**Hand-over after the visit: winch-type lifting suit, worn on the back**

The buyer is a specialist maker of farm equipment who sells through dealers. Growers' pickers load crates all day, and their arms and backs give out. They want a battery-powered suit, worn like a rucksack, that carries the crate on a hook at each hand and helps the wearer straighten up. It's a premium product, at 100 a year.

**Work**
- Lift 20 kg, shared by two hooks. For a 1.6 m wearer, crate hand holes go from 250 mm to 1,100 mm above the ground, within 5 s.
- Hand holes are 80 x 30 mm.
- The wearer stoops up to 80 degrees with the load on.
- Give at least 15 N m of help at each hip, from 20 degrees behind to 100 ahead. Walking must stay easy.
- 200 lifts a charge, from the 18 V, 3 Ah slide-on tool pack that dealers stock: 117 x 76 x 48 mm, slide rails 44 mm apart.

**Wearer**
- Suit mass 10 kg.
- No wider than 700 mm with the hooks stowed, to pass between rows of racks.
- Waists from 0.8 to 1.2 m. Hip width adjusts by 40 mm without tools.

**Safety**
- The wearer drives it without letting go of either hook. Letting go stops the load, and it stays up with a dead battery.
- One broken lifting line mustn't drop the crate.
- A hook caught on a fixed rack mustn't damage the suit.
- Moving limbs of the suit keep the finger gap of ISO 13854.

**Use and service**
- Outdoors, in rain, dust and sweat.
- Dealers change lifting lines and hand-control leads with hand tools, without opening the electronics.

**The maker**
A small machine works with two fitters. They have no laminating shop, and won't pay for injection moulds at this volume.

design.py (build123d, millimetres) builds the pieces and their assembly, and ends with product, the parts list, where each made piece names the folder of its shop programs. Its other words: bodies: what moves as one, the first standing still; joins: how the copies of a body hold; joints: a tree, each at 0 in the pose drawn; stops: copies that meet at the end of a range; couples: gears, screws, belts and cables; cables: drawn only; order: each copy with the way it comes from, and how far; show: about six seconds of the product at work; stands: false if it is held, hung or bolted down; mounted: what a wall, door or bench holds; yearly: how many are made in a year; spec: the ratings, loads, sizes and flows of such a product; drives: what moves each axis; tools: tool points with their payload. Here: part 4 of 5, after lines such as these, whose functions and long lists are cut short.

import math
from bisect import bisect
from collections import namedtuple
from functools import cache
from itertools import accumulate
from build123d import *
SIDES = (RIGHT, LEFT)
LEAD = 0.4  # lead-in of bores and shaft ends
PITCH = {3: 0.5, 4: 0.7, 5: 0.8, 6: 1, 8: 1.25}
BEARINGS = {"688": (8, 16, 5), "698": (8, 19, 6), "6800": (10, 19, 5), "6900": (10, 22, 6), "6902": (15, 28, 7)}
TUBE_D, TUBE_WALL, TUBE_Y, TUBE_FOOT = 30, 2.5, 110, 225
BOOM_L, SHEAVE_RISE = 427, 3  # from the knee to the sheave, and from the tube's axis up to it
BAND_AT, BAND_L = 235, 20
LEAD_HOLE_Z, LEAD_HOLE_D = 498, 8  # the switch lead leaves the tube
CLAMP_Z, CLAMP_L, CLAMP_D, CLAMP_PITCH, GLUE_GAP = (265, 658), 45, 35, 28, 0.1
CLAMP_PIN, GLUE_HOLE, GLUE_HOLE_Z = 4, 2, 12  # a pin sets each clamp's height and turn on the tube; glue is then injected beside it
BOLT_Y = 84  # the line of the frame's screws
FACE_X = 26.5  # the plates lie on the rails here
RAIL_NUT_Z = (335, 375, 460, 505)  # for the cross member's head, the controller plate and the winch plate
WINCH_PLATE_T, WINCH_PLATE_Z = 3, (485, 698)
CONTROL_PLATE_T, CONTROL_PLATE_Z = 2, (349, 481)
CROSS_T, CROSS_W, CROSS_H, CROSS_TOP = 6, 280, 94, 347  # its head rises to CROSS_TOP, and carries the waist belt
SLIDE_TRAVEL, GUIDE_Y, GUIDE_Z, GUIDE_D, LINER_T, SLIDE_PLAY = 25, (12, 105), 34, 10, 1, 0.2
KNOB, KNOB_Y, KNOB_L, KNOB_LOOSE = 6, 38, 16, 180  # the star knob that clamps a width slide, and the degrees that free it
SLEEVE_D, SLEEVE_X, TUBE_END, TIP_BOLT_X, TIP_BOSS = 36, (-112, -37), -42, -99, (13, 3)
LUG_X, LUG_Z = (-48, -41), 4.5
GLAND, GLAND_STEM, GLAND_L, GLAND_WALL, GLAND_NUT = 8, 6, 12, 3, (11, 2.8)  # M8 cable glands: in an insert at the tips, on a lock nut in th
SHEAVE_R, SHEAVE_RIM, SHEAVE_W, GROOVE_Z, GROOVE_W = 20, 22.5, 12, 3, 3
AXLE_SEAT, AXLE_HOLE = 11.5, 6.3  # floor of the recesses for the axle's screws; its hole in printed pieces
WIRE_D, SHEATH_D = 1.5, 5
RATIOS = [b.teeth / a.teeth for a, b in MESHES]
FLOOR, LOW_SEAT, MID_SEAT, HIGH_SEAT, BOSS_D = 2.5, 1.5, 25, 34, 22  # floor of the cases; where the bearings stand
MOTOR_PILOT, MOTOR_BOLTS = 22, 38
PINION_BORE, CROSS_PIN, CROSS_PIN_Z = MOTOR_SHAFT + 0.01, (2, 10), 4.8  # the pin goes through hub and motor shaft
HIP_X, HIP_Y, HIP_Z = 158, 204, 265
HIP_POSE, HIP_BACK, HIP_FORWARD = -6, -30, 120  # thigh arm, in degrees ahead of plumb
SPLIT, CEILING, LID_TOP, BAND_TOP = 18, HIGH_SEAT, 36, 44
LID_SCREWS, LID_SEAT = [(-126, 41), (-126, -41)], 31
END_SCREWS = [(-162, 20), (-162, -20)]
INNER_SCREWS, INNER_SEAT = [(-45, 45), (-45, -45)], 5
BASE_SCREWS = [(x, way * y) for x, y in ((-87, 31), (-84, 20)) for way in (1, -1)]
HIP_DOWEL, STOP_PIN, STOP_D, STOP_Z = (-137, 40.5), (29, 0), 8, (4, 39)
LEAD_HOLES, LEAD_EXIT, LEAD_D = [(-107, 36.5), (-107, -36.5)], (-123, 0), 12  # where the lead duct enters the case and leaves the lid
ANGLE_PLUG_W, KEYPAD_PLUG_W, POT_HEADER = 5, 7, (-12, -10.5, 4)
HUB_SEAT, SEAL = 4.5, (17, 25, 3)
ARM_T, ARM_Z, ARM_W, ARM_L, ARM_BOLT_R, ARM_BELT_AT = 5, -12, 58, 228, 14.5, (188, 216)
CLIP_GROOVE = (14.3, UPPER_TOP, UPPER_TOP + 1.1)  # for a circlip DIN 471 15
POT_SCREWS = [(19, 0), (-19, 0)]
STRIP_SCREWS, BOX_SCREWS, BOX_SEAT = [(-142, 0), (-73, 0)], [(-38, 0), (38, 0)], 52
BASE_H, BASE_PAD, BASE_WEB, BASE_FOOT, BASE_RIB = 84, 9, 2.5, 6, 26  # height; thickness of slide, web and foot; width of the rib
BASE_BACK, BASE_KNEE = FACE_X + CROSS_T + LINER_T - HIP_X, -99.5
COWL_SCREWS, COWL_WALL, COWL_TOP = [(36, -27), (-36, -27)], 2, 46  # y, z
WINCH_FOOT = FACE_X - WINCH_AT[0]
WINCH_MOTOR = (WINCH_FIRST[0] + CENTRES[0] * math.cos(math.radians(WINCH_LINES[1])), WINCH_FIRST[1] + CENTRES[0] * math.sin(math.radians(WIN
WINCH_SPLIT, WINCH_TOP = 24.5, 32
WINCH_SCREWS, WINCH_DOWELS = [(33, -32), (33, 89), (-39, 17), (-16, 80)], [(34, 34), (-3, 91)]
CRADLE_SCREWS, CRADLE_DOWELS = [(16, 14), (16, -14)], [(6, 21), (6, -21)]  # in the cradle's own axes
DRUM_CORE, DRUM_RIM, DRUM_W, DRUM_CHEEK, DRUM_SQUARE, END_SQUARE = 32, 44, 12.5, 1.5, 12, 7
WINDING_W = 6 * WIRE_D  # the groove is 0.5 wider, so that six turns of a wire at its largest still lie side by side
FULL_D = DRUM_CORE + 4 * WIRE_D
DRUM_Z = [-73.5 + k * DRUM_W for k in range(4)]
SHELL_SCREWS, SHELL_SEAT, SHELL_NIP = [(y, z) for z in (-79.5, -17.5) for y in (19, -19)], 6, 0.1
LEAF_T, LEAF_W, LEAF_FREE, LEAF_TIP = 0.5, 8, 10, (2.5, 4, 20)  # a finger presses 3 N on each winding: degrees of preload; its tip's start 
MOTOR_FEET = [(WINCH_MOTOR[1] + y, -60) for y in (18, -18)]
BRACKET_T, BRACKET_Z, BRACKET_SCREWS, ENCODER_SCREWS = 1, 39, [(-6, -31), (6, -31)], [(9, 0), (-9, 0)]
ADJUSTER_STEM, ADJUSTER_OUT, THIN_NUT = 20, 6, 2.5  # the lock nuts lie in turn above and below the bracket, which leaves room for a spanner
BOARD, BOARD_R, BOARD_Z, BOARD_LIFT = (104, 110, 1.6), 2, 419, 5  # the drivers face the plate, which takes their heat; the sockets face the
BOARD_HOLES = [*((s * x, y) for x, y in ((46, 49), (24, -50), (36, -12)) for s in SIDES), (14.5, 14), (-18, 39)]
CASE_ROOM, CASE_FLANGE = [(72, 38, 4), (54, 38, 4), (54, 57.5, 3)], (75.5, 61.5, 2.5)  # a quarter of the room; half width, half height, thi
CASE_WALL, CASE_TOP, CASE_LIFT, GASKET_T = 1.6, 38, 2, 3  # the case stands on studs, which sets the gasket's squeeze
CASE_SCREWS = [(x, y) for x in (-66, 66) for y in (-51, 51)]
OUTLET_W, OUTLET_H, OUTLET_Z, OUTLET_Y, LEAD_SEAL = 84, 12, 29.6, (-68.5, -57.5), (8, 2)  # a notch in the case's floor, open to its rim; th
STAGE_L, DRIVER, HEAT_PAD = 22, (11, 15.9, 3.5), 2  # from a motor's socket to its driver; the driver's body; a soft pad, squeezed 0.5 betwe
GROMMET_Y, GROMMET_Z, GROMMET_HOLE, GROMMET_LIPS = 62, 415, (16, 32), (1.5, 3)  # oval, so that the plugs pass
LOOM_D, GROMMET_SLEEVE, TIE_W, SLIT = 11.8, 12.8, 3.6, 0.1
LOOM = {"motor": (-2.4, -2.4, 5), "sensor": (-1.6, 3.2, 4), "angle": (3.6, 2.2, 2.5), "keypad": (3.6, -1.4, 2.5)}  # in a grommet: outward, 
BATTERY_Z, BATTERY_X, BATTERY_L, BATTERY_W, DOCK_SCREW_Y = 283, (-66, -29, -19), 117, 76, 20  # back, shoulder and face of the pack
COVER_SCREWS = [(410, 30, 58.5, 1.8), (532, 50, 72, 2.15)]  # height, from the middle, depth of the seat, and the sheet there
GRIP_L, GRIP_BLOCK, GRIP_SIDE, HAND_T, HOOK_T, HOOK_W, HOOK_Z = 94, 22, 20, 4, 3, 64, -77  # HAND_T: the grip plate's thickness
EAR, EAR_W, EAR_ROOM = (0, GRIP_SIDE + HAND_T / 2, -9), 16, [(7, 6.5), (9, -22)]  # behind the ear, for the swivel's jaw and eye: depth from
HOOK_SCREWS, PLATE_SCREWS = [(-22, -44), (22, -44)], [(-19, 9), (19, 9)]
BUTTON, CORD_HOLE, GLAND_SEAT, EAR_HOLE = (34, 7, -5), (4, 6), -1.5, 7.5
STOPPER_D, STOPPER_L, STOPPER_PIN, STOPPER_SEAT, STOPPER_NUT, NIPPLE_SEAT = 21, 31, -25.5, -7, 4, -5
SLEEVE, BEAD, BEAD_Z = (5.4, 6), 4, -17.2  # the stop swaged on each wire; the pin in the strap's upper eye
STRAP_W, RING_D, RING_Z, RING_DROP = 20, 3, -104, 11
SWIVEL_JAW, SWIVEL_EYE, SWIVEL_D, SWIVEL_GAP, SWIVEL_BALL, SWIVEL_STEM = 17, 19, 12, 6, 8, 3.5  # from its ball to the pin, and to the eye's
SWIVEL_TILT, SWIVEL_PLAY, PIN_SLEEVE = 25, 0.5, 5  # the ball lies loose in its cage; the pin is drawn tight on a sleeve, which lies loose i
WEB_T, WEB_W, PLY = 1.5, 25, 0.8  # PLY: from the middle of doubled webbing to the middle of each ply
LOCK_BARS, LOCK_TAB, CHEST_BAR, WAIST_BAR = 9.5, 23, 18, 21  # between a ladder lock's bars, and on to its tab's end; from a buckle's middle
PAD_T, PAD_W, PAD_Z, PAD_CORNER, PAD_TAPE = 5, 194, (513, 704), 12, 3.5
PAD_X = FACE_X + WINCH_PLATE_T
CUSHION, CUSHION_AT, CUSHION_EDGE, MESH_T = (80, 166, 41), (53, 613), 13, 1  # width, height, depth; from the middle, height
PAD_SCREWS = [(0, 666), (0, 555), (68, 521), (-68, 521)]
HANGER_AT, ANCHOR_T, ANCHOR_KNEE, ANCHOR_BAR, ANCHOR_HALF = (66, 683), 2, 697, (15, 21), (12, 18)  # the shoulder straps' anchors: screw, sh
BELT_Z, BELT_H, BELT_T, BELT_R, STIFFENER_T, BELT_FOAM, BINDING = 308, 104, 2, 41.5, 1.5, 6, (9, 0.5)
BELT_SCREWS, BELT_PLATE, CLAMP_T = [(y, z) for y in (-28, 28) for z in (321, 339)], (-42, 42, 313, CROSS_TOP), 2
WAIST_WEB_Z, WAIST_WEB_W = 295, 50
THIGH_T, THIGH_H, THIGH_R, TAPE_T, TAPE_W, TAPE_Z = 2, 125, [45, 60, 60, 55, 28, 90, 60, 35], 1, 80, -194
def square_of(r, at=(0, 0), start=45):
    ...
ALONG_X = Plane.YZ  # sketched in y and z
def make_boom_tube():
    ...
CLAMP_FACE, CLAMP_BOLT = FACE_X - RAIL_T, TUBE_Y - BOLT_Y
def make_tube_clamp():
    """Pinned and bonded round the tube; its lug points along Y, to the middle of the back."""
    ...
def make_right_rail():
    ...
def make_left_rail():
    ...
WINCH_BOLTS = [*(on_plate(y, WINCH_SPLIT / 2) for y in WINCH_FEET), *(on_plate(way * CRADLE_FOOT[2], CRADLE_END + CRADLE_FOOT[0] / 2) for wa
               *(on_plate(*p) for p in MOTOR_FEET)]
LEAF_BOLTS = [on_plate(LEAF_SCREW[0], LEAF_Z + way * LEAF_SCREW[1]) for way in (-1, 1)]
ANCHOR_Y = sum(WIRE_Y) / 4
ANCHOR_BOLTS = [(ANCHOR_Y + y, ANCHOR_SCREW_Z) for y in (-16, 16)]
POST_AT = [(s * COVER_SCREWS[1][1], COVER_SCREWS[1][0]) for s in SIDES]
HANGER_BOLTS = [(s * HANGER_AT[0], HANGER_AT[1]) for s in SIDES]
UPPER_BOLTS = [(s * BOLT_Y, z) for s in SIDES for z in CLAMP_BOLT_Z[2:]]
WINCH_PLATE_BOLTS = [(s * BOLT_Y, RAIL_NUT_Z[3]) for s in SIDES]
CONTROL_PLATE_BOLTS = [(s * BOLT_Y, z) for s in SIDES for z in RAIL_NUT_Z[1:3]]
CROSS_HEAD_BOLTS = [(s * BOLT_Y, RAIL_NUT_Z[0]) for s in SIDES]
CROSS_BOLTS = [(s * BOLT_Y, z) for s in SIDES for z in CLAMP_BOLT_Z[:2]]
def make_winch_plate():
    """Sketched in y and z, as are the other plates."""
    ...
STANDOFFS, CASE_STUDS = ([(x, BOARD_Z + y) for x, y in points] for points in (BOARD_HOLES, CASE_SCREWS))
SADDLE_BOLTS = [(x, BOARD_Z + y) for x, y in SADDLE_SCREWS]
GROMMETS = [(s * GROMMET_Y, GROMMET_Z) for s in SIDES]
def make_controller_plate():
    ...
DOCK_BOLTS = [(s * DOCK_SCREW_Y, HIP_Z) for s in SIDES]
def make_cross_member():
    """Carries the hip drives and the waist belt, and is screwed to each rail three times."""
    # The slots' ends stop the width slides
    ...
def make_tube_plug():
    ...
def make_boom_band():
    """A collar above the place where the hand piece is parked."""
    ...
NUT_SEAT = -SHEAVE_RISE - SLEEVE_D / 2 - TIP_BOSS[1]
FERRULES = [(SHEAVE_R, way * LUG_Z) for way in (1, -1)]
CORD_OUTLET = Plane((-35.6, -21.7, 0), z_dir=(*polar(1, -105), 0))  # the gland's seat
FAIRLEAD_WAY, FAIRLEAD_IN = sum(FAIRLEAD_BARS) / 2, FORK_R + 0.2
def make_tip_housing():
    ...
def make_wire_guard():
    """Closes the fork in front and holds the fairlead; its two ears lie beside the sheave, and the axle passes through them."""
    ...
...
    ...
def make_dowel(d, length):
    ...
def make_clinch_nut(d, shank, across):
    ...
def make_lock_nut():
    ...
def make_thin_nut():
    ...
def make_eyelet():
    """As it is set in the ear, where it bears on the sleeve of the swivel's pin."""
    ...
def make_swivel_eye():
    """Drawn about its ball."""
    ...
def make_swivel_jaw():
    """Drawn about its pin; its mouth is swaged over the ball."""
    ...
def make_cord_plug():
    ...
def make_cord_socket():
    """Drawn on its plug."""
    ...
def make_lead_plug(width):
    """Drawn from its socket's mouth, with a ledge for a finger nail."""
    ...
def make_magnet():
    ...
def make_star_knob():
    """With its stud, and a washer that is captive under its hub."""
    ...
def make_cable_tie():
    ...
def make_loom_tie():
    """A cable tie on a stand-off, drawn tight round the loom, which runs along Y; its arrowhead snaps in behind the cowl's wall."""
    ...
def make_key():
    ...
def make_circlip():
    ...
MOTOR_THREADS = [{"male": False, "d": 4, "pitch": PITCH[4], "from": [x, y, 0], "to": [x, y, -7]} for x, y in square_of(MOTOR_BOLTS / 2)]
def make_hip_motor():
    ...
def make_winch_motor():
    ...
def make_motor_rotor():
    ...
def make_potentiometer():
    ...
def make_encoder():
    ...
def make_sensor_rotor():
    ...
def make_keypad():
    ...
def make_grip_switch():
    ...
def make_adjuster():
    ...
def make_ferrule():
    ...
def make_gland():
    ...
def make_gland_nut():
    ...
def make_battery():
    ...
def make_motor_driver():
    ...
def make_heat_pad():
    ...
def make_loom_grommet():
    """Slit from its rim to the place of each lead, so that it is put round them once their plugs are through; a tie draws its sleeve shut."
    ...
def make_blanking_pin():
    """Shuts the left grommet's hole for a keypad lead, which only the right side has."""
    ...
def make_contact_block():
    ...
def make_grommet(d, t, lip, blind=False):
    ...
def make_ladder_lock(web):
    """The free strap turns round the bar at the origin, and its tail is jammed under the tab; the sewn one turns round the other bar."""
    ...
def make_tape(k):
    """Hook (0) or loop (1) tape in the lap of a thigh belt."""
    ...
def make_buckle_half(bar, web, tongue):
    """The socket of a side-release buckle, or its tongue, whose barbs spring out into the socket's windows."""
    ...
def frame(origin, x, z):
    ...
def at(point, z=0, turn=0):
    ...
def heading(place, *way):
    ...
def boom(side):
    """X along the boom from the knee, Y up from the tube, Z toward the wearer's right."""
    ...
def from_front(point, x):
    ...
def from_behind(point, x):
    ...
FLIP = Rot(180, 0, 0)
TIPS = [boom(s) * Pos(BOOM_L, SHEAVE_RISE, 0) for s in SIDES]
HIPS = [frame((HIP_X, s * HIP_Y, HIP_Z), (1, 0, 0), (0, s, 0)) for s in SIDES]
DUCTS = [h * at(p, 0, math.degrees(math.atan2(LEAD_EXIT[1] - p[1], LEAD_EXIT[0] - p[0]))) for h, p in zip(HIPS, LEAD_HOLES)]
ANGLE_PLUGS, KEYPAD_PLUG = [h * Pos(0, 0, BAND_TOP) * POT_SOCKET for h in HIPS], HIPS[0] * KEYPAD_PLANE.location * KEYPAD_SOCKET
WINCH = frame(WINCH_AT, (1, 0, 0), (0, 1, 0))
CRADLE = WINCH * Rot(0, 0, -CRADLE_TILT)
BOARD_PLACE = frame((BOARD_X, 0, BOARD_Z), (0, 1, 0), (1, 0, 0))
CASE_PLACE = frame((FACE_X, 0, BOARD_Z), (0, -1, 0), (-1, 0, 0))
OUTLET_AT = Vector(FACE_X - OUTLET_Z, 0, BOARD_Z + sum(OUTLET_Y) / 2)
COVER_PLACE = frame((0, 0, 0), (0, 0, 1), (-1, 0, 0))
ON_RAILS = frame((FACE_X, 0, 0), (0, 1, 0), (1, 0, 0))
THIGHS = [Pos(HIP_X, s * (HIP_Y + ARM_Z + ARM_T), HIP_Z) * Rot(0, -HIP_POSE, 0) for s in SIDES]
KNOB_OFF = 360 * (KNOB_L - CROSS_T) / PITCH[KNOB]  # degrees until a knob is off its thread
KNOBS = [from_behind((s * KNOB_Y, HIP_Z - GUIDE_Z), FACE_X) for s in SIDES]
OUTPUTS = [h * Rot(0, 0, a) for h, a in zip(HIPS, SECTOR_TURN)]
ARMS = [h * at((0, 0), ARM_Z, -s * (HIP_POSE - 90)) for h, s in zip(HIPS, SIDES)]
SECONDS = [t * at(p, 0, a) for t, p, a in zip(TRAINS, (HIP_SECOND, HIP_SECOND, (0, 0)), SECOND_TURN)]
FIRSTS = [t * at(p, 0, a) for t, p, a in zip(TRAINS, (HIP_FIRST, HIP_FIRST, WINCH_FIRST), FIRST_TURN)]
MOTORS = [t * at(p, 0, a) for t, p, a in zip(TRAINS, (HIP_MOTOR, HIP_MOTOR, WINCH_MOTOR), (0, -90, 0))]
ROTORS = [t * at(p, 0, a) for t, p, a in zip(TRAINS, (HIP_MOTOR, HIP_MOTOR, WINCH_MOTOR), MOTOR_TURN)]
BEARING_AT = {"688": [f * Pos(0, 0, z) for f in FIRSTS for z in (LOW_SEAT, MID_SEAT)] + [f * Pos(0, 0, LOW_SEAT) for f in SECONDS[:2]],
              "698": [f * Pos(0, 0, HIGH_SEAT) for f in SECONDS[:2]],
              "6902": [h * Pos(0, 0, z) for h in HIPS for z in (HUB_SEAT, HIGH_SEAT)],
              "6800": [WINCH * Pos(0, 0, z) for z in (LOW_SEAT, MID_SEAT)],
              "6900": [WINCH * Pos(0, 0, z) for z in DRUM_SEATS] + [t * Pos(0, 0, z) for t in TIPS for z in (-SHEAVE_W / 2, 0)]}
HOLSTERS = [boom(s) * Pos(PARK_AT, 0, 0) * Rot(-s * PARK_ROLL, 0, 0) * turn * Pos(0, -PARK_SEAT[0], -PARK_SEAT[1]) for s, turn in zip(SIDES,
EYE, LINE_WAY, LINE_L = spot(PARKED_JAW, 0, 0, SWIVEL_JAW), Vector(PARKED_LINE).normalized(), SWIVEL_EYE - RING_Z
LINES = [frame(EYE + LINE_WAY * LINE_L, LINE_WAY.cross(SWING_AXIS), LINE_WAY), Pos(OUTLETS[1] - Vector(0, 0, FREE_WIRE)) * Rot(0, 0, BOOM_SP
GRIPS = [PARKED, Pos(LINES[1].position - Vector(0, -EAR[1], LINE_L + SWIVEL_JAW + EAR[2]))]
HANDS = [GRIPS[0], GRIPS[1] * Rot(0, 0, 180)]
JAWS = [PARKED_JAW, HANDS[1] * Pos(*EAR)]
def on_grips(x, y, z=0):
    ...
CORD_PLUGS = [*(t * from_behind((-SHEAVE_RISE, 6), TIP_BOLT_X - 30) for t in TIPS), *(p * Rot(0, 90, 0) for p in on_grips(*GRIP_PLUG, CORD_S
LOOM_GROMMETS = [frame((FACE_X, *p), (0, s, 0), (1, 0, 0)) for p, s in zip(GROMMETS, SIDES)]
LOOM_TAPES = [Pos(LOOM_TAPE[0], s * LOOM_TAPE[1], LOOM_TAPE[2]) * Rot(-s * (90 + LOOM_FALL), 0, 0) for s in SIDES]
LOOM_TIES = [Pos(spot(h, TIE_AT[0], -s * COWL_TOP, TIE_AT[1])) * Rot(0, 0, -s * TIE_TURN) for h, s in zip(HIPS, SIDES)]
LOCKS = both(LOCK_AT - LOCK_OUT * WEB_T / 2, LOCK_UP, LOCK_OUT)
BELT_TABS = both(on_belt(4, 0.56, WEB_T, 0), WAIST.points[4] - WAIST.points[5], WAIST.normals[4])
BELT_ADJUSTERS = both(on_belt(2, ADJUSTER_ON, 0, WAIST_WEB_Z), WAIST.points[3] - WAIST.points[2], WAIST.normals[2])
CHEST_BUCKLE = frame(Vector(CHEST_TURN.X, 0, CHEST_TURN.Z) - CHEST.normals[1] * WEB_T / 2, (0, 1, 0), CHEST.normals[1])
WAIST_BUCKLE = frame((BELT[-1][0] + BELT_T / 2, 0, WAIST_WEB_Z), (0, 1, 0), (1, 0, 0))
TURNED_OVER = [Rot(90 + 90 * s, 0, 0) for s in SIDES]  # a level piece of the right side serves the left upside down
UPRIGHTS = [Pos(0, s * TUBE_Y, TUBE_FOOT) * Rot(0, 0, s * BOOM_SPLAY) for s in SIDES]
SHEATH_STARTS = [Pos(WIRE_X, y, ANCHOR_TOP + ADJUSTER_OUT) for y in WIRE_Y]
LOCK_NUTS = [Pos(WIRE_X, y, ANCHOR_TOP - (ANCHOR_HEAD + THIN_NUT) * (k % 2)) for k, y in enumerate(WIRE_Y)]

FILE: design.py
SHEATH_ENDS = [t * from_behind(p, LUG_X[0]) for t in TIPS for p in FERRULES]

if __name__ == "__main__":
    assembly = Compound(children=[
        *[u * make_boom_tube() for u in UPRIGHTS],  # Boom tube
        *[u * from_front((0, LEAD_HOLE_Z - TUBE_FOOT), -TUBE_D / 2) * make_grommet(LEAD_HOLE_D, TUBE_WALL + 1.1, 1) for u in UPRIGHTS],  # Tube grommet
        *[Pos(0, s * TUBE_Y, z) * over * make_tube_clamp() for s, over in zip(SIDES, TURNED_OVER) for z in CLAMP_Z],  # Tube clamp
        *[u * from_front((0, z - TUBE_FOOT), -CLAMP_D / 2) * make_dowel(CLAMP_PIN, 6) for u in UPRIGHTS for z in CLAMP_Z],  # Clamp pin
        *[Pos(0, s * TUBE_Y, TUBE_FOOT) * make_tube_plug() for s in SIDES],  # Tube plug
        *[boom(s) * Pos(BAND_AT, 0, 0) * Rot(0, 90, 0) * make_boom_band() for s in SIDES],  # Boom band
        *[h * make_holster() for h in HOLSTERS],  # Holster
        *[h * PEG_TIP.location * FLIP * make_magnet() for h in HOLSTERS],  # Holster magnet
        make_right_rail(),  # Right rail-1
        make_left_rail(),  # Left rail-1
        ON_RAILS * make_winch_plate(),  # Winch plate-1
        ON_RAILS * make_controller_plate(),  # Controller plate-1
        ON_RAILS * make_cross_member(),  # Cross member-1
        *[from_behind((s * BOLT_Y, z), CLAMP_FACE) * make_clinch_nut(5, 6.4, 8.7) for s in SIDES for z in RAIL_NUT_Z],  # Rail nut
        *[from_front(p, PAD_X) * make_screw("button", 5, 12) for p in UPPER_BOLTS],  # Clamp screw
        *[from_front(p, PAD_X) * make_screw("button", 5, 8) for p in WINCH_PLATE_BOLTS],  # Plate screw
        *[from_front(p, FACE_X + CONTROL_PLATE_T) * make_screw("button", 5, 8) for p in CONTROL_PLATE_BOLTS],  # Plate screw
        *[from_front(p, FACE_X + CROSS_T) * make_screw("sunk", 5, 16) for p in CROSS_BOLTS],  # Cross screw
        *[from_front(p, FACE_X + CROSS_T) * make_screw("button", 5, 12) for p in CROSS_HEAD_BOLTS],  # Cross head screw
        *[t * make_tip_housing() for t in TIPS],  # Tip housing
        *[t * make_wire_guard() for t in TIPS],  # Wire guard
        *[t * Rot(0, 0, FAIRLEAD_WAY) * make_fairlead() for t in TIPS],  # Fairlead
        *[t * make_sheave() for t in TIPS],  # Sheave
        *[t * make_sheave_axle() for t in TIPS],  # Sheave axle
        *[t * make_sheave_sleeve() for t in TIPS],  # Sheave sleeve
        *[t * end * Pos(0, 0, AXLE_SEAT) * make_screw("button", 4, 6) for t in TIPS for end in (Location(), FLIP)],  # Axle screw
        *[t * Pos(TIP_BOLT_X, SLEEVE_D / 2 - SHEAVE_RISE, 0) * Rot(-90, 0, 0) * make_screw("sunk", 4, 45) for t in TIPS],  # Tip bolt
        *[t * Pos(TIP_BOLT_X, NUT_SEAT, 0) * Rot(90, 0, 0) * make_lock_nut() for t in TIPS],  # Tip nut
        *[t * CORD_OUTLET.location * make_gland() for t in TIPS],  # Tip gland
        *[t * CORD_OUTLET.location * make_ring(GLAND, GLAND + 1, -GLAND_STEM, 0) for t in TIPS],  # Tip insert
        *[p * make_cord_plug() for p in CORD_PLUGS],  # Cord plug
        *[p * make_cord_socket() for p in CORD_PLUGS],  # Cord socket
        *[p * make_ferrule() for p in SHEATH_ENDS],  # Sheath ferrule
        frame((0, ANCHOR_Y, 0), (1, 0, 0), (0, -1, 0)) * make_sheath_bracket(),  # Sheath bracket-1
        *[p * make_adjuster() for p in SHEATH_STARTS],  # Sheath adjuster
        *[p * make_thin_nut() for p in LOCK_NUTS],  # Adjuster nut
        *[p * make_inner_ring("688") for p in BEARING_AT["688"]],  # Inner ring 688
        *[p * make_outer_ring("688") for p in BEARING_AT["688"]],  # Outer ring 688
        *[p * make_inner_ring("698") for p in BEARING_AT["698"]],  # Inner ring 698
        *[p * make_outer_ring("698") for p in BEARING_AT["698"]],  # Outer ring 698
        *[p * make_inner_ring("6902") for p in BEARING_AT["6902"]],  # Inner ring 6902
        *[p * make_outer_ring("6902") for p in BEARING_AT["6902"]],  # Outer ring 6902
        *[p * make_inner_ring("6800") for p in BEARING_AT["6800"]],  # Inner ring 6800
        *[p * make_outer_ring("6800") for p in BEARING_AT["6800"]],  # Outer ring 6800
        *[p * make_inner_ring("6900") for p in BEARING_AT["6900"]],  # Inner ring 6900
        *[p * make_outer_ring("6900") for p in BEARING_AT["6900"]],  # Outer ring 6900
        *[m * make_hip_motor() for m in MOTORS[:2]],  # Hip motor
        MOTORS[2] * make_winch_motor(),  # Winch motor-1
        *[r * make_motor_rotor() for r in ROTORS[:2]],  # Hip rotor
        ROTORS[2] * make_motor_rotor(),  # Winch rotor-1
        *[m * at(p, FLOOR) * make_screw("button", 4, 8) for m in MOTORS for p in square_of(MOTOR_BOLTS / 2)],  # Motor screw
        *[r * make_motor_pinion() for r in ROTORS],  # Motor pinion
        *[r * from_front((0, CROSS_PIN_Z), -CROSS_PIN[1] / 2) * make_dowel(*CROSS_PIN) for r in ROTORS],  # Pinion pin
        *[f * make_first_wheel() for f in FIRSTS],  # First wheel
        *[f * make_first_shaft() for f in FIRSTS],  # First shaft
        *[f * make_second_wheel() for f in SECONDS],  # Second wheel
        *[f * make_second_shaft() for f in SECONDS[:2]],  # Second shaft
        WINCH * make_winch_case(),  # Winch case-1
        WINCH * make_winch_lid(),  # Winch lid-1
        *[WINCH * at(p, WINCH_SPLIT - 7) * make_dowel(4, 12) for p in WINCH_DOWELS],  # Case dowel
        *[h * at(HIP_DOWEL, SPLIT - 7) * make_dowel(4, 12) for h in HIPS],  # Case dowel
        *[WINCH * at(p, WINCH_TOP) * make_screw("button", 4, 16) for p in WINCH_SCREWS],  # Winch lid screw
        WINCH * make_transmission_shaft(),  # Transmission shaft-1
        WINCH * make_coupling(),  # Coupling-1
        WINCH * make_drum_shaft(),  # Drum shaft-1
        *[WINCH * Pos(0, 0, z) * make_drum() for z in DRUM_Z],  # Drum
        *[WINCH * Pos(0, 0, z + DRUM_W / 2) * make_ring(DRUM_CORE, FULL_D, -WINDING_W / 2, WINDING_W / 2) for z in DRUM_Z],  # Wire winding
        WINCH * make_drum_leaf(),  # Drum leaf-1
        *[from_behind(p, FACE_X - LEAF_T) * make_ring(3.2, 7, 0, 0.5) for p in LEAF_BOLTS],  # Leaf washer
        *[from_behind(p, FACE_X - LEAF_T - 0.5) * make_screw("button", 3, 4) for p in LEAF_BOLTS],  # Leaf screw
        CRADLE * make_drum_cradle(),  # Drum cradle-1
        *[CRADLE * at(p, FLOOR - 8) * make_dowel(3, 8) for p in CRADLE_DOWELS],  # Cradle dowel
        *[CRADLE * at(p, FLOOR) * make_screw("button", 4, 10) for p in CRADLE_SCREWS],  # Cradle screw
        CRADLE * make_drum_cover(),  # Drum cover-1
        *[CRADLE * from_behind(p, -SHELL_SEAT) * make_screw("cap", 3, 12) for p in SHELL_SCREWS],  # Drum cover screw
        WINCH * make_encoder_bracket(),  # Encoder bracket-1
        WINCH * Pos(0, 0, BRACKET_Z) * make_encoder(),  # Payout encoder-1
        WINCH * Pos(0, 0, BRACKET_Z) * make_sensor_rotor(),  # Payout encoder hub-1

        *[WINCH * at(p, BRACKET_Z - BRACKET_T) * FLIP * make_screw("button", 3, 4) for p in ENCODER_SCREWS],  # Encoder screw
        *[WINCH * at(p, WINCH_TOP + BRACKET_T) * make_screw("button", 3, 4) for p in BRACKET_SCREWS],  # Encoder screw
        *[from_front(p, PAD_X) * make_screw("button", 4, 10) for p in WINCH_BOLTS + ANCHOR_BOLTS + POST_AT],  # Mounting screw
        *[h * make_hip_case() for h in HIPS],  # Hip case
        *[h * make_hip_lid() for h in HIPS],  # Hip lid
        *[h * at(STOP_PIN, STOP_Z[0]) * make_dowel(STOP_D, STOP_Z[1] - STOP_Z[0]) for h in HIPS],  # Stop pin
        *[h * make_ring(SEAL[0], SEAL[1], LEAD, LEAD + SEAL[2]) for h in HIPS],  # Lip seal
        *[p * make_lead_duct() for p in DUCTS],  # Lead duct
        *[h * Pos(*p) * make_grommet(LEAD_D, FLOOR, 1, blind=True) for h, p in zip(HIPS, LEAD_HOLES[::-1])],  # Blind grommet
        *[o * make_hip_shaft() for o in OUTPUTS],  # Hip shaft
        *[o * make_key() for o in OUTPUTS],  # Key
        *[o * make_sector() for o in OUTPUTS],  # Sector
        *[o * Pos(0, 0, CLIP_GROOVE[1] + 0.02) * make_circlip() for o in OUTPUTS],  # Sector clip
        *[h * at(p, LID_SEAT) * make_screw("cap", 4, 20) for h in HIPS for p in LID_SCREWS],  # Hip lid screw
        *[h * at(p, INNER_SEAT) * FLIP * make_screw("cap", 4, 20) for h in HIPS for p in INNER_SCREWS],  # Hip case screw
        *[h * at(p, LID_TOP) * make_screw("cap", 4, 25) for h in HIPS for p in END_SCREWS],  # Hip end screw
        *[h * Pos(0, 0, BAND_TOP) * make_potentiometer() for h in HIPS],  # Potentiometer
        *[o * Pos(0, 0, BAND_TOP) * make_sensor_rotor() for o in OUTPUTS],  # Potentiometer hub
        *[h * at(p, BAND_TOP + 2) * make_screw("button", 3, 6) for h in HIPS for p in POT_SCREWS],  # Sensor screw
        HIPS[0] * make_right_hip_cover(),  # Right hip cover-1
        HIPS[1] * make_left_hip_cover(),  # Left hip cover-1
        HIPS[0] * KEYPAD_PLANE.location * make_keypad(),  # Keypad-1
        KEYPAD_PLUG * make_lead_plug(KEYPAD_PLUG_W),  # Keypad plug-1
        *[p * make_lead_plug(ANGLE_PLUG_W) for p in ANGLE_PLUGS],  # Angle plug
        *[h * at(p, BAND_TOP + 1.8) * make_screw("button", 3, 6) for h in HIPS for p in STRIP_SCREWS],  # Hip cover screw
        *[h * at(p, BOX_SEAT) * make_screw("button", 3, 12) for h in HIPS for p in BOX_SCREWS],  # Hip box screw
        *[h * make_hip_base() for h in HIPS],  # Hip base
        *[h * at(p, -BASE_FOOT) * FLIP * make_screw("button", 5, 12) for h in HIPS for p in BASE_SCREWS],  # Base screw
        *[h * make_motor_cowl() for h in HIPS],  # Motor cowl
        *[h * from_front(p, BASE_KNEE + BASE_WEB) * make_screw("tapping", 2.9, 9.5) for h in HIPS for p in COWL_SCREWS],  # Cowl screw
        *[h * Pos(BASE_BACK - LINER_T, 0, 0) * ALONG_X.location * make_slide_liner() for h in HIPS],  # Slide liner
        *[h * from_front(p, BASE_BACK - GUIDE_L) * make_slide_guide() for h in HIPS for p in GUIDES],  # Slide guide
        *[h * from_behind(p, BASE_BACK - GUIDE_L + GUIDE[0][1]) * make_screw("button", 5, 18) for h in HIPS for p in GUIDES],  # Guide screw
        *[p * make_star_knob() for p in KNOBS],  # Width knob
        *[a * make_thigh_arm() for a in ARMS],  # Thigh arm
        *[a * at(p) * FLIP * make_screw("sunk", 5, 10) for a in ARMS for p in ARM_BOLTS],  # Arm screw
        THIGHS[0] * make_right_thigh_belt(),  # Right thigh belt-1
        THIGHS[1] * make_left_thigh_belt(),  # Left thigh belt-1
        THIGHS[0] * make_right_thigh_binding(),  # Right thigh binding-1
        THIGHS[1] * make_left_thigh_binding(),  # Left thigh binding-1
        *[t * Pos(0, 0, TAPE_Z) * over * make_tape(0) for t, over in zip(THIGHS, TURNED_OVER)],  # Hook tape
        *[t * Pos(0, 0, TAPE_Z) * over * make_tape(1) for t, over in zip(THIGHS, TURNED_OVER)],  # Loop tape
        *[a * make_thigh_pad() for a in ARMS],  # Thigh pad
        *[a * Pos(0, 0, ARM_T + THIGH_T) * make_thigh_plate() for a in ARMS],  # Thigh plate
        *[a * Pos(x, 0, ARM_T + THIGH_T + CLAMP_T) * make_screw("button", 4, 8) for a in ARMS for x in ARM_BELT_AT],  # Thigh belt screw
        *[from_behind(p, FACE_X + CONTROL_PLATE_T) * make_ring(3, 4.2, 0, BOARD_LIFT + CONTROL_PLATE_T) for p in STANDOFFS],  # Standoff
        *[from_behind(p, FACE_X + CONTROL_PLATE_T) * make_ring(3, 4.2, 0, CASE_LIFT + CONTROL_PLATE_T) for p in CASE_STUDS],  # Case stud
        BOARD_PLACE * make_controller_board(),  # Controller board-1
        *[BOARD_PLACE * Pos(*p, BOARD[2]) * Rot(0, 0, turn) * make_motor_driver() for p, turn in DRIVERS.values()],  # Motor driver
        *[BOARD_PLACE * Pos(*p, BOARD[2] + DRIVER[2]) * Rot(0, 0, turn) * make_heat_pad() for p, turn in DRIVERS.values()],  # Heat pad
        CASE_PLACE * make_controller_case(),  # Controller case-1
        CASE_PLACE * make_case_gasket(),  # Case gasket-1
        CASE_PLACE * make_lead_saddle(),  # Lead saddle-1
        *[CASE_PLACE * frame((s * SADDLE_END, sum(OUTLET_Y) / 2, 0), (0, 0, 1), (s, 0, 0)) * make_saddle_strip() for s in SIDES],  # Saddle strip
        *[from_front(p, FACE_X + CONTROL_PLATE_T) * make_screw("tapping", 2.9, 9.5) for p in SADDLE_BOLTS],  # Saddle screw
        *[frame(OUTLET_AT, (0, 1, 0), (0, 0, way)) * make_lead_seal() for way in (1, -1)],  # Lead seal
        *[CASE_PLACE * at(p, CASE_LIFT + CASE_FLANGE[2]) * make_screw("button", 3, 6) for p in CASE_SCREWS],  # Controller screw
        *[BOARD_PLACE * at(p) * FLIP * make_screw("button", 3, 6) for p in BOARD_HOLES],  # Board screw
        *[CASE_PLACE * at(p, CASE_POST_TOP) * make_ring(4, 5, -8, 0) for p in CASE_POSTS],  # Case insert
        *[p * make_loom_grommet() for p in LOOM_GROMMETS],  # Grommet
        LOOM_GROMMETS[1] * Pos(*LOOM["keypad"][:2]) * make_blanking_pin(),  # Blanking pin-1
        *[from_behind(p, FACE_X - GROMMET_LIPS[0]) * make_cable_tie() for p in GROMMETS],  # Cable tie
        *[p * make_ring(LOOM_D, LOOM_D + 0.8, -6, 6) for p in LOOM_TAPES],  # Loom tape
        *[p * make_loom_tie() for p in LOOM_TIES],  # Loom tie
        Pos(0, 0, BATTERY_Z) * make_battery_dock(),  # Battery dock-1
        Pos(0, 0, BATTERY_Z) * make_contact_block(),  # Contact block-1
        Pos(0, 0, BATTERY_Z) * make_battery(),  # Battery-1
        *[from_front(p, FACE_X) * make_ring(5, 6, -8, 0) for p in DOCK_BOLTS],  # Dock insert
        *[from_front(p, FACE_X + CROSS_T) * make_screw("sunk", 5, 12) for p in DOCK_BOLTS],  # Dock screw
        *[from_behind(p, FACE_X) * make_cover_post() for p in POST_AT],  # Cover post
        COVER_PLACE * make_back_cover(),  # Back cover-1
        *[from_behind((s * y, z), -depth - sheet) * make_screw("button", 4, 10) for z, y, depth, sheet in COVER_SCREWS for s in SIDES],  # Back cover screw
        *[line * make_wire_stopper() for line in LINES],  # Wire stopper
        *[line * make_hand_strap() for line in LINES],  # Hand strap
        *[line * from_front((0, BEAD_Z), -STRAP_W / 2) * make_dowel(BEAD, STRAP_W) for line in LINES],  # Strap pin
        *[line * make_strap_loop() for line in LINES],  # Strap loop
        *[line * Pos(0, 0, -LINE_L) * make_swivel_eye() for line in LINES],  # Swivel eye
        *[p * make_swivel_jaw() for p in JAWS],  # Swivel jaw
        *[p * Pos(0, SWIVEL_D / 2, 0) * Rot(-90, 0, 0) * make_screw("button", 4, 12) for p in JAWS],  # Swivel pin
        *[p * Rot(-90, 0, 0) * make_ring(4.1, PIN_SLEEVE, -SWIVEL_GAP / 2, SWIVEL_GAP / 2) for p in JAWS],  # Pin sleeve
        *[line * Pos(x, 0, NIPPLE_SEAT) * make_ring(WIRE_D, SLEEVE[0], -SLEEVE[1], 0) for line in LINES for x in (-GROOVE_Z, GROOVE_Z)],  # Wire stop
        *[line * Pos(0, STOPPER_SEAT, STOPPER_PIN) * Rot(90, 0, 0) * make_screw("button", 4, 16) for line in LINES],  # Stopper screw
        *[line * Pos(0, STOPPER_NUT, STOPPER_PIN) * Rot(-90, 0, 0) * make_lock_nut() for line in LINES],  # Stopper nut
        GRIPS[0] * make_right_grip(),  # Right grip-1
        GRIPS[1] * make_left_grip(),  # Left grip-1
        *[p * make_grip_switch() for p in on_grips(*BUTTON)],  # Grip switch
        *[p * make_gland() for p in on_grips(*CORD_HOLE, GLAND_SEAT)],  # Grip gland
        *[p * make_gland_nut() for p in on_grips(*CORD_HOLE, GLAND_SEAT - GLAND_WALL)],  # Gland nut
        *[h * PEG_TIP.location * make_magnet() for h in HANDS],  # Grip magnet
        *[h * make_grip_plate() for h in HANDS],  # Grip plate
        *[h * Pos(*EAR) * Rot(90, 0, 0) * make_eyelet() for h in HANDS],  # Ear eyelet
        *[h * at(p, -GRIP_BLOCK - HAND_T) * FLIP * make_screw("tapping", 2.9, 9.5) for h in HANDS for p in PLATE_SCREWS],  # Grip screw
        *[h * make_crate_hook() for h in HANDS],  # Crate hook
        *[h * Pos(x, -HAND_T, z) * Rot(90, 0, 0) * make_clinch_nut(4, 5.4, 7.9) for h in HANDS for x, z in HOOK_SCREWS],  # Hook nut
        *[h * Pos(x, HOOK_T, z) * Rot(-90, 0, 0) * make_screw("button", 4, 10) for h in HANDS for x, z in HOOK_SCREWS],  # Hook screw
        Pos(WINCH_PLATE_T, 0, 0) * ON_RAILS * make_back_pad(),  # Back pad-1
        *[Pos(0, 0, sum(PAD_Z) / 2) * over * make_pad_binding() for over in TURNED_OVER],  # Pad binding
        *[from_front((s * CUSHION_AT[0], CUSHION_AT[1]), PAD_X + PAD_T) * Rot(0, 0, 90) * make_cushion_core() for s in SIDES],  # Cushion core
        *[from_front((s * CUSHION_AT[0], CUSHION_AT[1]), PAD_X + PAD_T) * Rot(0, 0, 90) * make_cushion_mesh() for s in SIDES],  # Cushion mesh
        *[from_front(p, PAD_X + PAD_T) * make_ring(4.3, 12, 0, 1) for p in PAD_SCREWS],  # Pad washer
        *[from_front(p, PAD_X + PAD_T + 1) * make_screw("button", 4, 12) for p in PAD_SCREWS],  # Pad screw
        *[Pos(0, s * HANGER_AT[0], 0) * make_strap_anchor() for s in SIDES],  # Strap anchor
        *[from_front(p, PAD_X + ANCHOR_T) * make_screw("button", 4, 8) for p in HANGER_BOLTS],  # Hanger screw
        *[from_behind(p, FACE_X) * make_clinch_nut(4, 5.4, 7.9) for p in PAD_SCREWS + HANGER_BOLTS],  # Pad nut
        *[Pos(0, s * HANGER_AT[0], 0) * make_hanger_strap() for s in SIDES],  # Hanger strap
        make_right_shoulder_pad(),  # Right shoulder pad-1
        make_left_shoulder_pad(),  # Left shoulder pad-1
        make_right_shoulder_foam(),  # Right shoulder foam-1
        make_left_shoulder_foam(),  # Left shoulder foam-1
        make_right_front_strap(),  # Right front strap-1
        make_left_front_strap(),  # Left front strap-1
        make_right_lower_strap(),  # Right lower strap-1
        make_left_lower_strap(),  # Left lower strap-1
        *[p * make_ladder_lock(WEB_W) for p in LOCKS],  # Ladder lock
        make_right_chest_strap(),  # Right chest strap-1
        make_left_chest_strap(),  # Left chest strap-1
        CHEST_BUCKLE * make_buckle_half(CHEST_BAR, WEB_W, False),  # Chest buckle-1
        CHEST_BUCKLE * make_buckle_half(CHEST_BAR, WEB_W, True),  # Chest buckle tongue-1
        make_belt_spacer(),  # Belt spacer-1
        make_waist_belt(),  # Waist belt-1
        make_belt_stiffener(),  # Belt stiffener-1
        *[Pos(0, 0, BELT_Z) * over * make_belt_foam() for over in TURNED_OVER],  # Belt foam
        *[Pos(0, 0, BELT_Z + way * (BELT_H - BINDING[0]) / 2) * over * make_belt_binding() for over in TURNED_OVER for way in (1, -1)],  # Belt binding
        Pos(BELT_INSIDE - FACE_X, 0, 0) * ON_RAILS * make_belt_plate(),  # Belt plate-1
        *[from_front(p, BELT_INSIDE + CLAMP_T) * make_screw("button", 5, 25) for p in BELT_SCREWS],  # Waist belt screw
        make_lumbar_foam(),  # Lumbar foam-1
        make_lumbar_pad(),  # Lumbar pad-1
        *[Pos(0, 0, WAIST_WEB_Z) * over * make_waist_webbing() for over in TURNED_OVER],  # Waist webbing
        *[frame(p.position, Vector(0, 0, 1).cross(heading(p, 0, 0, 1)), heading(p, 0, 0, 1)) * make_belt_tab() for p in BELT_TABS],  # Belt tab
        *[p * make_ladder_lock(WAIST_WEB_W) for p in BELT_ADJUSTERS],  # Belt adjuster
        WAIST_BUCKLE * make_buckle_half(WAIST_BAR, WAIST_WEB_W, False),  # Waist buckle-1
        WAIST_BUCKLE * make_buckle_half(WAIST_BAR, WAIST_WEB_W, True),  # Waist buckle tongue-1
        make_right_waist_strap(),  # Right waist strap-1
        make_left_waist_strap(),  # Left waist strap-1
    ])


# ======================================================================== The product
BLACK, NYLON, WHITE, CARBON = "#232324 paint", "#262627 plastic", "#f1eff1 plastic", "#2b2927 paint"
CLOTH, WEBBING = "#333336 fabric", "#1b1b1c fabric"
AL, AL_SHEET, GEAR_STEEL, SHAFT_STEEL = "aluminium 6061-T6", "aluminium 5052-H32", "case-hardening steel 16MnCr5", "alloy steel 42CrMo4"
MADE = [(AL, CARBON, ["Boom tube"]),
        (AL_SHEET, CARBON, ["Right rail", "Left rail"]),
        (AL_SHEET, BLACK, ["Grip plate", "Crate hook", "Belt plate", "Thigh plate"]),
        (AL, BLACK, ["Tube clamp", "Hip base", "Hip case", "Hip lid", "Thigh arm", "Wire stopper"]),
        ("aluminium 7075-T6", "black anodised aluminium", ["Cross member"]),
        (AL, "aluminium", ["Winch plate", "Controller plate", "Sheath bracket", "Winch case", "Winch lid", "Drum cradle", "Cover post"]),
        (GEAR_STEEL, "steel", ["Motor pinion", "First wheel", "First shaft", "Second wheel", "Second shaft", "Sector"]),
        (SHAFT_STEEL, "steel", ["Transmission shaft", "Drum shaft", "Coupling"]),
        (SHAFT_STEEL, "nickel", ["Hip shaft"]),
        ("stainless spring steel 301", "stainless steel", ["Drum leaf"]),
        ("stainless steel 303", "stainless steel", ["Sheave axle", "Sheave sleeve"]),
        ("stainless steel 420", "stainless steel", ["Fairlead"]),
        ("stainless steel 304", "stainless steel", ["Encoder bracket", "Strap anchor"]),
        ("phosphor bronze", "bronze", ["Slide guide"]),
        ("acetal (POM)", WHITE, ["Sheave", "Drum", "Slide liner"]),
        ("PA12", NYLON, ["Tube plug", "Boom band", "Holster", "Tip housing", "Motor cowl", "Controller case", "Battery dock", "Right grip", "Left grip", "Belt spacer",
                         "Lead duct", "Lead saddle"]),
        ("PA12", WHITE, ["Right hip cover", "Left hip cover"]),
        ("PA12", "#cfc8c0 plastic", ["Wire guard"]),
        ("resin", "clear", ["Drum cover"]),
        ("ABS", WHITE, ["Back cover"]),
        ("FR4", "green", ["Controller board"]),
        ("foam", "grey foam", ["Cushion core", "Case gasket", "Lead seal", "Saddle strip"]),
        ("foam", WEBBING, ["Right shoulder foam", "Left shoulder foam", "Belt foam", "Lumbar foam", "Thigh pad"]),
        ("ABS", NYLON, ["Belt stiffener"]),
        ("fabric", CLOTH, ["Right shoulder pad", "Left shoulder pad", "Waist belt", "Right thigh belt", "Left thigh belt"]),
        ("fabric", WEBBING, ["Back pad", "Cushion mesh", "Lumbar pad", "Hand strap", "Strap loop", "Hanger strap", "Right front strap", "Left front strap", "Right lower strap", "Left lower strap",
                             "Right chest strap", "Left chest strap", "Waist webbing", "Right waist strap", "Left waist strap", "Belt tab", "Belt binding", "Pad binding", "Right thigh binding", "Left thigh binding"])]
# Screws go in with threadlocker where no lock nut holds them
STANDARD = {"ISO7380 M3x4": ["Encoder screw", "Leaf screw"], "ISO7380 M3x6": ["Sensor screw", "Hip cover screw", "Board screw", "Controller screw"], "ISO7380 M3x12": ["Hip box screw"], "ISO7380 M4x6": ["Axle screw"],
            "ISO7380 M4x8": ["Motor screw", "Hanger screw", "Thigh belt screw"], "ISO7380 M4x10": ["Hook screw", "Cradle screw", "Mounting screw", "Back cover screw"], "ISO7380 M4x12": ["Pad screw", "Swivel pin"],
            "ISO7380 M4x16": ["Winch lid screw", "Stopper screw"], "ISO7380 M5x8": ["Plate screw"], "ISO7380 M5x12": ["Clamp screw", "Base screw", "Cross head screw"], "ISO7380 M5x18": ["Guide screw"],
            "ISO7380 M5x25": ["Waist belt screw"], "ISO4762 M3x12": ["Drum cover screw"], "ISO4762 M4x20": ["Hip lid screw", "Hip case screw"],
            "ISO4762 M4x25": ["Hip end screw"], "ISO10642 M4x45": ["Tip bolt"], "ISO10642 M5x10": ["Arm screw"], "ISO10642 M5x12": ["Dock screw"], "ISO10642 M5x16": ["Cross screw"],
            "TAPPING 2.9x9.5": ["Grip screw", "Cowl screw", "Saddle screw"], "ISO7089 M3": ["Leaf washer"], "INSERT M8x6": ["Tip insert"], "ISO4035 M5": ["Adjuster nut"], "ISO10511 M4": ["Tip nut", "Stopper nut"],
            "CLINCH M4": ["Hook nut", "Pad nut"], "CLINCH M5": ["Rail nut"], "STANDOFF M3x7": ["Standoff"], "STANDOFF M3x4": ["Case stud"], "INSERT M4x8": ["Case insert"], "INSERT M5x8": ["Dock insert"],
            "ISO2338 2x10": ["Pinion pin"], "ISO2338 3x8": ["Cradle dowel"], "ISO2338 4x6": ["Clamp pin"], "ISO2338 4x12": ["Case dowel"], "ISO2338 4x20": ["Strap pin"],
            "MAGNET 8x3": ["Holster magnet", "Grip magnet"], "ISO2338 8x35": ["Stop pin"],
            **{f"BEARING {b}": [f"Inner ring {b}", f"Outer ring {b}"] for b in BEARINGS}}
HIP_DRIVE = "flat brushless motor 18 V 80 W, 0.3 N m at 2500 rpm, cross-drilled shaft, with Hall sensors and encoder, open collector"
WINCH_DRIVE = "brushless motor 18 V 80 W, 0.3 N m at 2500 rpm, cross-drilled shaft, with Hall sensors and encoder, open collector, and 0.8 N m spring-applied brake"
SWIVEL, CONNECTOR = "ball swivel, eye for 20 mm webbing and jaw for an M4 pin, 3 kN", "in-line connector, 3-way, 1.25 mm pitch, keyed, 1 A"
POT, ENCODER = "hollow-shaft potentiometer 10k, 6 mm D bore, with 3-way socket", "hollow-shaft absolute encoder, 16 turns, geared, 3.3 V ratiometric output, 6 mm D bore"


def unit(name, material, finish, grams, **more):
    return {"bought": name, "material": material, "finish": finish, "grams": grams, **more}


def thread(d, start, end, male=False):
    return {"male": male, "d": d, "pitch": PITCH[d], "from": list(start), "to": list(end)}


MOTOR_FOOT = WINCH_FOOT - WINCH_MOTOR[0]
pieces = {name: {"folder": name.lower().replace(" ", "_"), "material": material, "finish": finish} for material, finish, names in MADE for name in names}
pieces |= {name: {"bought": size} for size, names in STANDARD.items() for name in names}
pieces["Drum leaf"]["flexible"] = True
for name in ("Hip lid screw", "Hip end screw"):
    pieces[name]["finish"] = "blackened steel"
for name in ("Axle screw", "Stopper screw", "Swivel pin", "Hip cover screw", "Hip box screw"):
    pieces[name]["finish"] = "zinc steel"
pieces |= {
    "Hip motor": unit(HIP_DRIVE, "steel", "black paint", 270, threads=MOTOR_THREADS),
    "Hip rotor": unit(HIP_DRIVE, "steel", "steel", 100),
    "Winch motor": unit(WINCH_DRIVE, "steel", "black paint", 690,
                        threads=MOTOR_THREADS + [thread(4, (MOTOR_FOOT, y - WINCH_MOTOR[1], z), (MOTOR_FOOT - 9, y - WINCH_MOTOR[1], z)) for y, z in MOTOR_FEET]),
    "Winch rotor": unit(WINCH_DRIVE, "steel", "steel", 130),
    "Potentiometer": unit(POT, "PBT-GF30", "#27408b plastic", 8),
    "Potentiometer hub": unit(POT, "acetal (POM)", WHITE, 1),
    "Payout encoder": unit(ENCODER, "PBT-GF30", NYLON, 15, threads=[thread(3, (*p, 0), (*p, 5)) for p in ENCODER_SCREWS]),
    "Payout encoder hub": unit(ENCODER, "brass C360", "brass", 3),
    "Motor driver": unit("DRV8432 bridge driver, HSOP-36, 7 A, 12 A peak", "bakelite", "black plastic", 2),
    "Heat pad": unit("soft thermal gap pad 11 x 16 x 2, 8 W/m K, 40 Shore 00", "silicone", "grey rubber", 1.1),
    "Keypad": unit("membrane keypad, power and mode keys, three lamps, 24 V, with 6-way socket", "PET", "#4a4a48 plastic", 3),
    "Grip switch": unit("sealed snap-in push switch, changeover, 12 mm, 5 V, with leads", "PA6", "#303032 plastic", 5),
    "Battery": unit("lithium-ion slide battery pack 18 V 3.0 Ah, with protection board and thermistor", "ABS", "#202224 plastic", 460),
    "Contact block": unit("terminal block for 18 V slide battery packs, 30 A", "PA6-GF30", NYLON, 12),

    "Sheath adjuster": unit("knurled Bowden adjuster M5 x 20, for 5 mm sheath", "brass C360", "nickel", 7, threads=[thread(5, (0, 0, 0), (0, 0, -ADJUSTER_STEM), True)]),
    "Sheath ferrule": unit("stepped end ferrule for 5 mm sheath", "brass C360", "nickel", 4),
    **{name: unit("cable gland M8 x 1.25, for 3 to 5 mm cord", "brass C360", "black paint", 5, threads=[thread(GLAND, (0, 0, 0), (0, 0, -GLAND_STEM), True)]) for name in ("Tip gland", "Grip gland")},
    "Cord plug": unit(CONNECTOR, "PA6", WHITE, 0.1),
    "Cord socket": unit(CONNECTOR, "PA6", WHITE, 0.2),
    "Angle plug": unit("keyed crimp plug, 3-way, 1.0 mm pitch, 1 A", "PA6", WHITE, 0.1),
    "Keypad plug": unit("keyed crimp plug, 6-way, 1.0 mm pitch, 1 A", "PA6", WHITE, 0.1),
    "Gland nut": unit("lock nut M8 x 1.25 for cable glands, 11 across flats", "brass C360", "nickel", 1.3, threads=[thread(GLAND, (0, 0, 0), (0, 0, -GLAND_NUT[1]))]),
    "Width knob": unit("star knob 32 mm with stud M6 x 16 and captive washer", "PA6", NYLON, 14, threads=[thread(KNOB, (0, 0, 0), (0, 0, -KNOB_L), True)]),
    "Sector clip": unit("circlip DIN 471 15 x 1", "spring steel", "blackened steel", 0.7),
    "Lip seal": unit("shaft seal 17 x 25 x 3, NBR", "rubber NBR", "black rubber", 2),
    "Key": unit("parallel key DIN 6885 A 5 x 5 x 18", "steel C45", "steel", 3),
    "Grommet": unit("slit grommet for four leads, with tie sleeve, for an oval hole 16 x 32", "rubber EPDM", "black rubber", 4.5),
    "Blanking pin": unit("blanking pin for a 2.5 mm cable entry", "PA6", NYLON, 0.1),
    "Tube grommet": unit("slit rubber grommet for an 8 mm hole", "rubber NBR", "black rubber", 0.3),
    "Cable tie": unit("cable tie 3.6 mm", "PA6", NYLON, 0.3),
    "Loom tape": unit("insulating tape 12 mm", "PVC", "#c8202c plastic", 0.3),
    "Loom tie": unit("push-mount cable tie 3.6 mm with 15 mm stand-off, arrowhead for a 4.8 mm hole in a 2 mm wall", "PA6", NYLON, 1),
    "Ear eyelet": unit("eyelet 6 for a 7.5 mm hole", "stainless steel 304", "stainless steel", 0.7, set=True),
    "Pin sleeve": unit("spacer sleeve 5 x 4.1 x 6", "stainless steel 316", "stainless steel", 0.3),
    "Swivel eye": unit(SWIVEL, "stainless steel 316", "stainless steel", 6),
    "Swivel jaw": unit(SWIVEL, "stainless steel 316", "stainless steel", 13, threads=[thread(4, (0, -SWIVEL_GAP / 2, 0), (0, -SWIVEL_D / 2, 0))]),
    "Wire winding": unit("stainless wire rope 1.5 mm, 7 x 19: the twelve turns on a drum", "stainless steel 316", "stainless steel", 12),
    "Wire stop": unit("swaged stop 5.4 x 6 for 1.5 mm wire rope", "copper", "copper", 1.3),
    "Blind grommet": unit("blind rubber grommet for a 12 mm hole", "rubber NBR", "black rubber", 0.5),
    "Pad washer": unit("large washer ISO 7093 M4", "steel", "blackened steel", 0.8),
    **dict.fromkeys(("Hook tape", "Loop tape"), unit("sew-on hook and loop tape 80 mm, 8 N/cm2 in shear", "fabric", WEBBING, 3)),
    "Ladder lock": unit("ladder lock for 25 mm webbing", "acetal (POM)", NYLON, 5),
    **dict.fromkeys(("Chest buckle", "Chest buckle tongue"), unit("side-release buckle for 25 mm webbing", "acetal (POM)", NYLON, 5.5)),
    "Belt adjuster": unit("ladder lock for 50 mm webbing", "acetal (POM)", NYLON, 13),
    **dict.fromkeys(("Waist buckle", "Waist buckle tongue"), unit("side-release buckle for 50 mm webbing", "acetal (POM)", NYLON, 17))}


def one(k, *names):
    """Copy k, counted from 0, of each piece."""
    return [f"{name}-{k + 1}" for name in names]


def some(name, count, k=0):
    """The k-th lot of count copies."""
    return [f"{name}-{k * count + i + 1}" for i in range(count)]


def rings(bearing, k):
    return one(k, f"Inner ring {bearing}", f"Outer ring {bearing}")


def put(copies, way=None, travel=60):
    copies = [copies] if isinstance(copies, str) else copies
    return {"put": copies} if way is None else {"put": copies, "from": list(Vector(way)), "travel": travel}


def group(name, *steps):
    return {"group": name, "steps": list(steps)}


def hinge(name, on, moves, place, axis=(0, -1, 0), **more):
    return {"name": name, "type": "hinge", "on": on, "moves": moves, "at": list(place.position), "axis": list(axis), **more}


NAMES = ("right", "left")
CHEST_HALVES, WAIST_HALVES = one(0, "Chest buckle", "Chest buckle tongue"), one(0, "Waist buckle", "Waist buckle tongue")
FRONT, BACK, UP, DOWN = (1, 0, 0), (-1, 0, 0), (0, 0, 1), (0, 0, -1)
bodies, joins, joints, stops, couples = {"frame": ["Cross member-1"]}, [], [], [], []


def bearing(size, k, shaft, turns, stands):
    """The turning ring is pressed on its shaft."""
    inner, outer = rings(size, k)
    joins.append([inner, shaft, "press"])
    bodies[turns].append(inner)
    bodies[stands].append(outer)


def train(k, name, on, driver):
    """The two stages that the hips and the winch share, from the second wheel back to the motor."""
    rotor = f"Hip rotor-{k + 1}" if k < 2 else "Winch rotor-1"
    pinion, wheel_1, shaft_1, wheel_2 = one(k, "Motor pinion", "First wheel", "First shaft", "Second wheel")
    bodies[f"{name} first gear"], bodies[f"{name} rotor"] = [shaft_1, wheel_1], [rotor, pinion, f"Pinion pin-{k + 1}"]
    joins.extend([[wheel_1, shaft_1, "press"], [f"Pinion pin-{k + 1}", pinion, "press"]])
    for i in range(2):
        bearing("688", 2 * k + i, shaft_1, f"{name} first gear", on)
    joints.extend([hinge(f"{name} first gear", on, f"{name} first gear", FIRSTS[k]), hinge(f"{name} rotor", on, f"{name} rotor", ROTORS[k])])
    couples.extend([{"follows": f"{name} first gear", "drive": driver, "ratio": -RATIOS[1], "between": [shaft_1, wheel_2]},
                    {"follows": f"{name} rotor", "drive": f"{name} first gear", "ratio": -RATIOS[0], "between": [pinion, wheel_1]}])


for k, (side, name) in enumerate(zip(SIDES, NAMES)):
    Name, hip, thigh, second, sheave = name.title(), f"{name} hip unit", f"{name} thigh", f"{name} hip second gear", f"{name} sheave"
    case, lid, shaft, sector, pin, shaft_2, wheel_2, tube = one(k, "Hip case", "Hip lid", "Hip shaft", "Sector", "Stop pin", "Second shaft", "Second wheel", "Boom tube")
    bodies[hip] = [case, lid, pin, f"{Name} hip cover-1", f"Case dowel-{k + 3}", *one(k, "Hip motor", "Hip base", "Motor cowl", "Slide liner", "Lip seal", "Potentiometer", "Angle plug", "Lead duct", "Blind grommet"),
                   *one(k, "Loom tie", "Loom tape"),
                   *(c for n in ("Motor screw", "Base screw", "Slide guide", "Guide screw") for c in some(n, 4, k)),
                   *(c for n in ("Hip lid screw", "Hip case screw", "Hip end screw", "Sensor screw", "Hip cover screw", "Hip box screw", "Cowl screw") for c in some(n, 2, k))]
    bodies[thigh] = [shaft, sector, f"{Name} thigh belt-1", f"{Name} thigh binding-1", *one(k, "Key", "Sector clip", "Potentiometer hub", "Thigh arm", "Thigh pad", "Thigh plate", "Hook tape", "Loop tape"),
                     *some("Arm screw", 4, k), *some("Thigh belt screw", 2, k)]
    bodies[second], bodies[sheave] = [shaft_2, wheel_2], one(k, "Sheave")
    bodies[f"{name} line"] = [*one(k, "Wire stopper", "Hand strap", "Strap pin", "Strap loop", "Swivel eye", "Stopper screw", "Stopper nut"), *some("Wire stop", 2, k)]
    bodies[f"{name} swivel"] = one(k, "Swivel jaw", "Swivel pin", "Pin sleeve")
    bodies[f"{name} hand"] = [f"{Name} grip-1", *one(k, "Grip switch", "Grip gland", "Gland nut", "Grip magnet", "Grip plate", "Ear eyelet", "Crate hook"), *one(k + 2, "Cord plug", "Cord socket"),
                              *(c for n in ("Grip screw", "Hook nut", "Hook screw") for c in some(n, 2, k))]
    bodies[f"{name} knob"] = one(k, "Width knob")
    # Each hip unit is slid to the wearer's width by hand; its knob then draws base and liner fast against the cross member
    joints += [{"name": f"{name} width", "type": "slide", "on": "frame", "moves": hip, "at": [FACE_X + CROSS_T / 2, side * sum(GUIDE_Y) / 2, HIP_Z], "axis": [0, side, 0], "range": [0, SLIDE_TRAVEL],
                "after": {f"{name} lock": KNOB_LOOSE}, "holds_by": [f"Width knob-{k + 1}", "Cross member-1"]},
               {"name": f"{name} lock", "type": "screw", "on": hip, "moves": f"{name} knob", "at": list(KNOBS[k].position), "axis": list(BACK), "pitch": PITCH[KNOB], "range": [0, KNOB_OFF], "comes_out": True},
               hinge(f"{name} hip", hip, thigh, HIPS[k], range=[HIP_BACK - HIP_POSE, HIP_FORWARD - HIP_POSE]),
               hinge(second, hip, second, SECONDS[k]),
               hinge(f"{name} pulley", "frame", sheave, TIPS[k], heading(TIPS[k], 0, 0, -1))]
    stops += [{"joint": f"{name} width", "at": end, "between": [f"Slide guide-{4 * k + i}", "Cross member-1"]} for end, i in ((0, 1), (SLIDE_TRAVEL, 3))]
    stops += [{"joint": f"{name} hip", "at": end - HIP_POSE, "between": [sector, pin]} for end in (HIP_BACK, HIP_FORWARD)]
    couples.append({"follows": second, "drive": f"{name} hip", "ratio": -RATIOS[2], "between": [shaft_2, sector]})
    train(k, f"{name} hip", hip, second)
    for i in range(2):
        bearing(*(("688", 6 + k), ("698", k))[i], shaft_2, second, hip)
        bearing("6902", 2 * k + i, shaft, thigh, hip)
        inner, outer = rings("6900", 2 * k + i + 2)  # the first two are the drum shaft's
        joins += [[outer, f"Sheave-{k + 1}", "press"], [inner, f"Sheave sleeve-{k + 1}", "press"]]
        bodies[sheave].append(outer)
    joins += [[wheel_2, shaft_2, "press"], [pin, case, "press"], [f"Case dowel-{k + 3}", case, "press"], [f"Lip seal-{k + 1}", case, "press"], [f"Sector clip-{k + 1}", shaft, "snap"],
              [f"Outer ring 6902-{2 * k + 1}", case, "press"], *([c, clamp, "press"] for c, clamp in zip(some("Clamp pin", 2, k), some("Tube clamp", 2, k))),
              [f"Fairlead-{k + 1}", f"Wire guard-{k + 1}", "glue"], *([c, f"Tip housing-{k + 1}", "glue"] for c in some("Sheath ferrule", 2, k)),
              *([c, tube, "glue"] for c in [*some("Tube clamp", 2, k), *one(k, "Tube plug", "Boom band", "Holster")]),
              [f"Holster magnet-{k + 1}", f"Holster-{k + 1}", "glue"], [f"Grip magnet-{k + 1}", f"{Name} grip-1", "glue"],
              *([c, f"{Name} rail-1", "press"] for c in some("Rail nut", 4, k)), *([c, f"Grip plate-{k + 1}", "press"] for c in some("Hook nut", 2, k)),
              [*one(k, "Ear eyelet", "Grip plate"), "crimp"], [*one(k, "Strap loop", "Hand strap"), "sew"], [*one(k, "Strap pin", "Hand strap"), "glue"],
              [f"Tube grommet-{k + 1}", tube, "snap"], [f"Blind grommet-{k + 1}", case, "snap"], [f"Lead duct-{k + 1}", case, "glue"], [*one(k, "Angle plug", "Potentiometer"), "press"],
              [f"Grip switch-{k + 1}", f"{Name} grip-1", "snap"], [f"Grommet-{k + 1}", "Controller plate-1", "snap"], [*one(k, "Cable tie", "Grommet"), "tie"], [*one(k, "Loom tie", "Motor cowl"), "snap"],
              # The brass inserts are melted into their holes
              [f"Case insert-{k + 1}", "Controller case-1", "press"], [f"Dock insert-{k + 1}", "Battery dock-1", "press"], [*one(k, "Tip insert", "Tip housing"), "press"],
              *([c, "Back pad-1", "sew"] for c in one(k, "Cushion mesh", "Pad binding")), [f"Hanger strap-{k + 1}", f"{Name} shoulder pad-1", "sew"], [f"{Name} front strap-1", f"{Name} shoulder pad-1", "sew"],
              [f"{Name} chest strap-1", f"{Name} front strap-1", "sew"], [f"{Name} lower strap-1", "Waist belt-1", "sew"], [f"Belt tab-{k + 1}", f"{Name} lower strap-1", "sew"],
              *([c, "Waist belt-1", "sew"] for c in [f"Waist webbing-{k + 1}", *some("Belt binding", 2, k)]), [f"Belt foam-{k + 1}", "Belt stiffener-1", "glue"],
              [f"{Name} shoulder foam-1", f"{Name} shoulder pad-1", "glue"], [*one(k, "Thigh pad", "Thigh arm"), "glue"],
              *([c, f"{Name} thigh belt-1", "sew"] for c in [f"{Name} thigh binding-1", *one(k, "Hook tape", "Loop tape")]),
              # Sewn loops hold the locks and the waist buckle; the other end of each strap is threaded, and jams at any length
              [f"Ladder lock-{k + 1}", f"{Name} front strap-1", "sew"], [*one(k, "Belt adjuster", "Waist webbing"), "sew"], [WAIST_HALVES[k], f"{Name} waist strap-1", "sew"]]
bodies["right hip unit"] += one(0, "Keypad", "Keypad plug")
bodies["drums"] = ["Drum shaft-1", "Coupling-1", "Transmission shaft-1", "Second wheel-3", "Payout encoder hub-1", *some("Drum", 4), *some("Wire winding", 4)]
for i in range(2):
    bearing("6800", i, "Transmission shaft-1", "drums", "frame")
    bearing("6900", i, "Drum shaft-1", "drums", "frame")
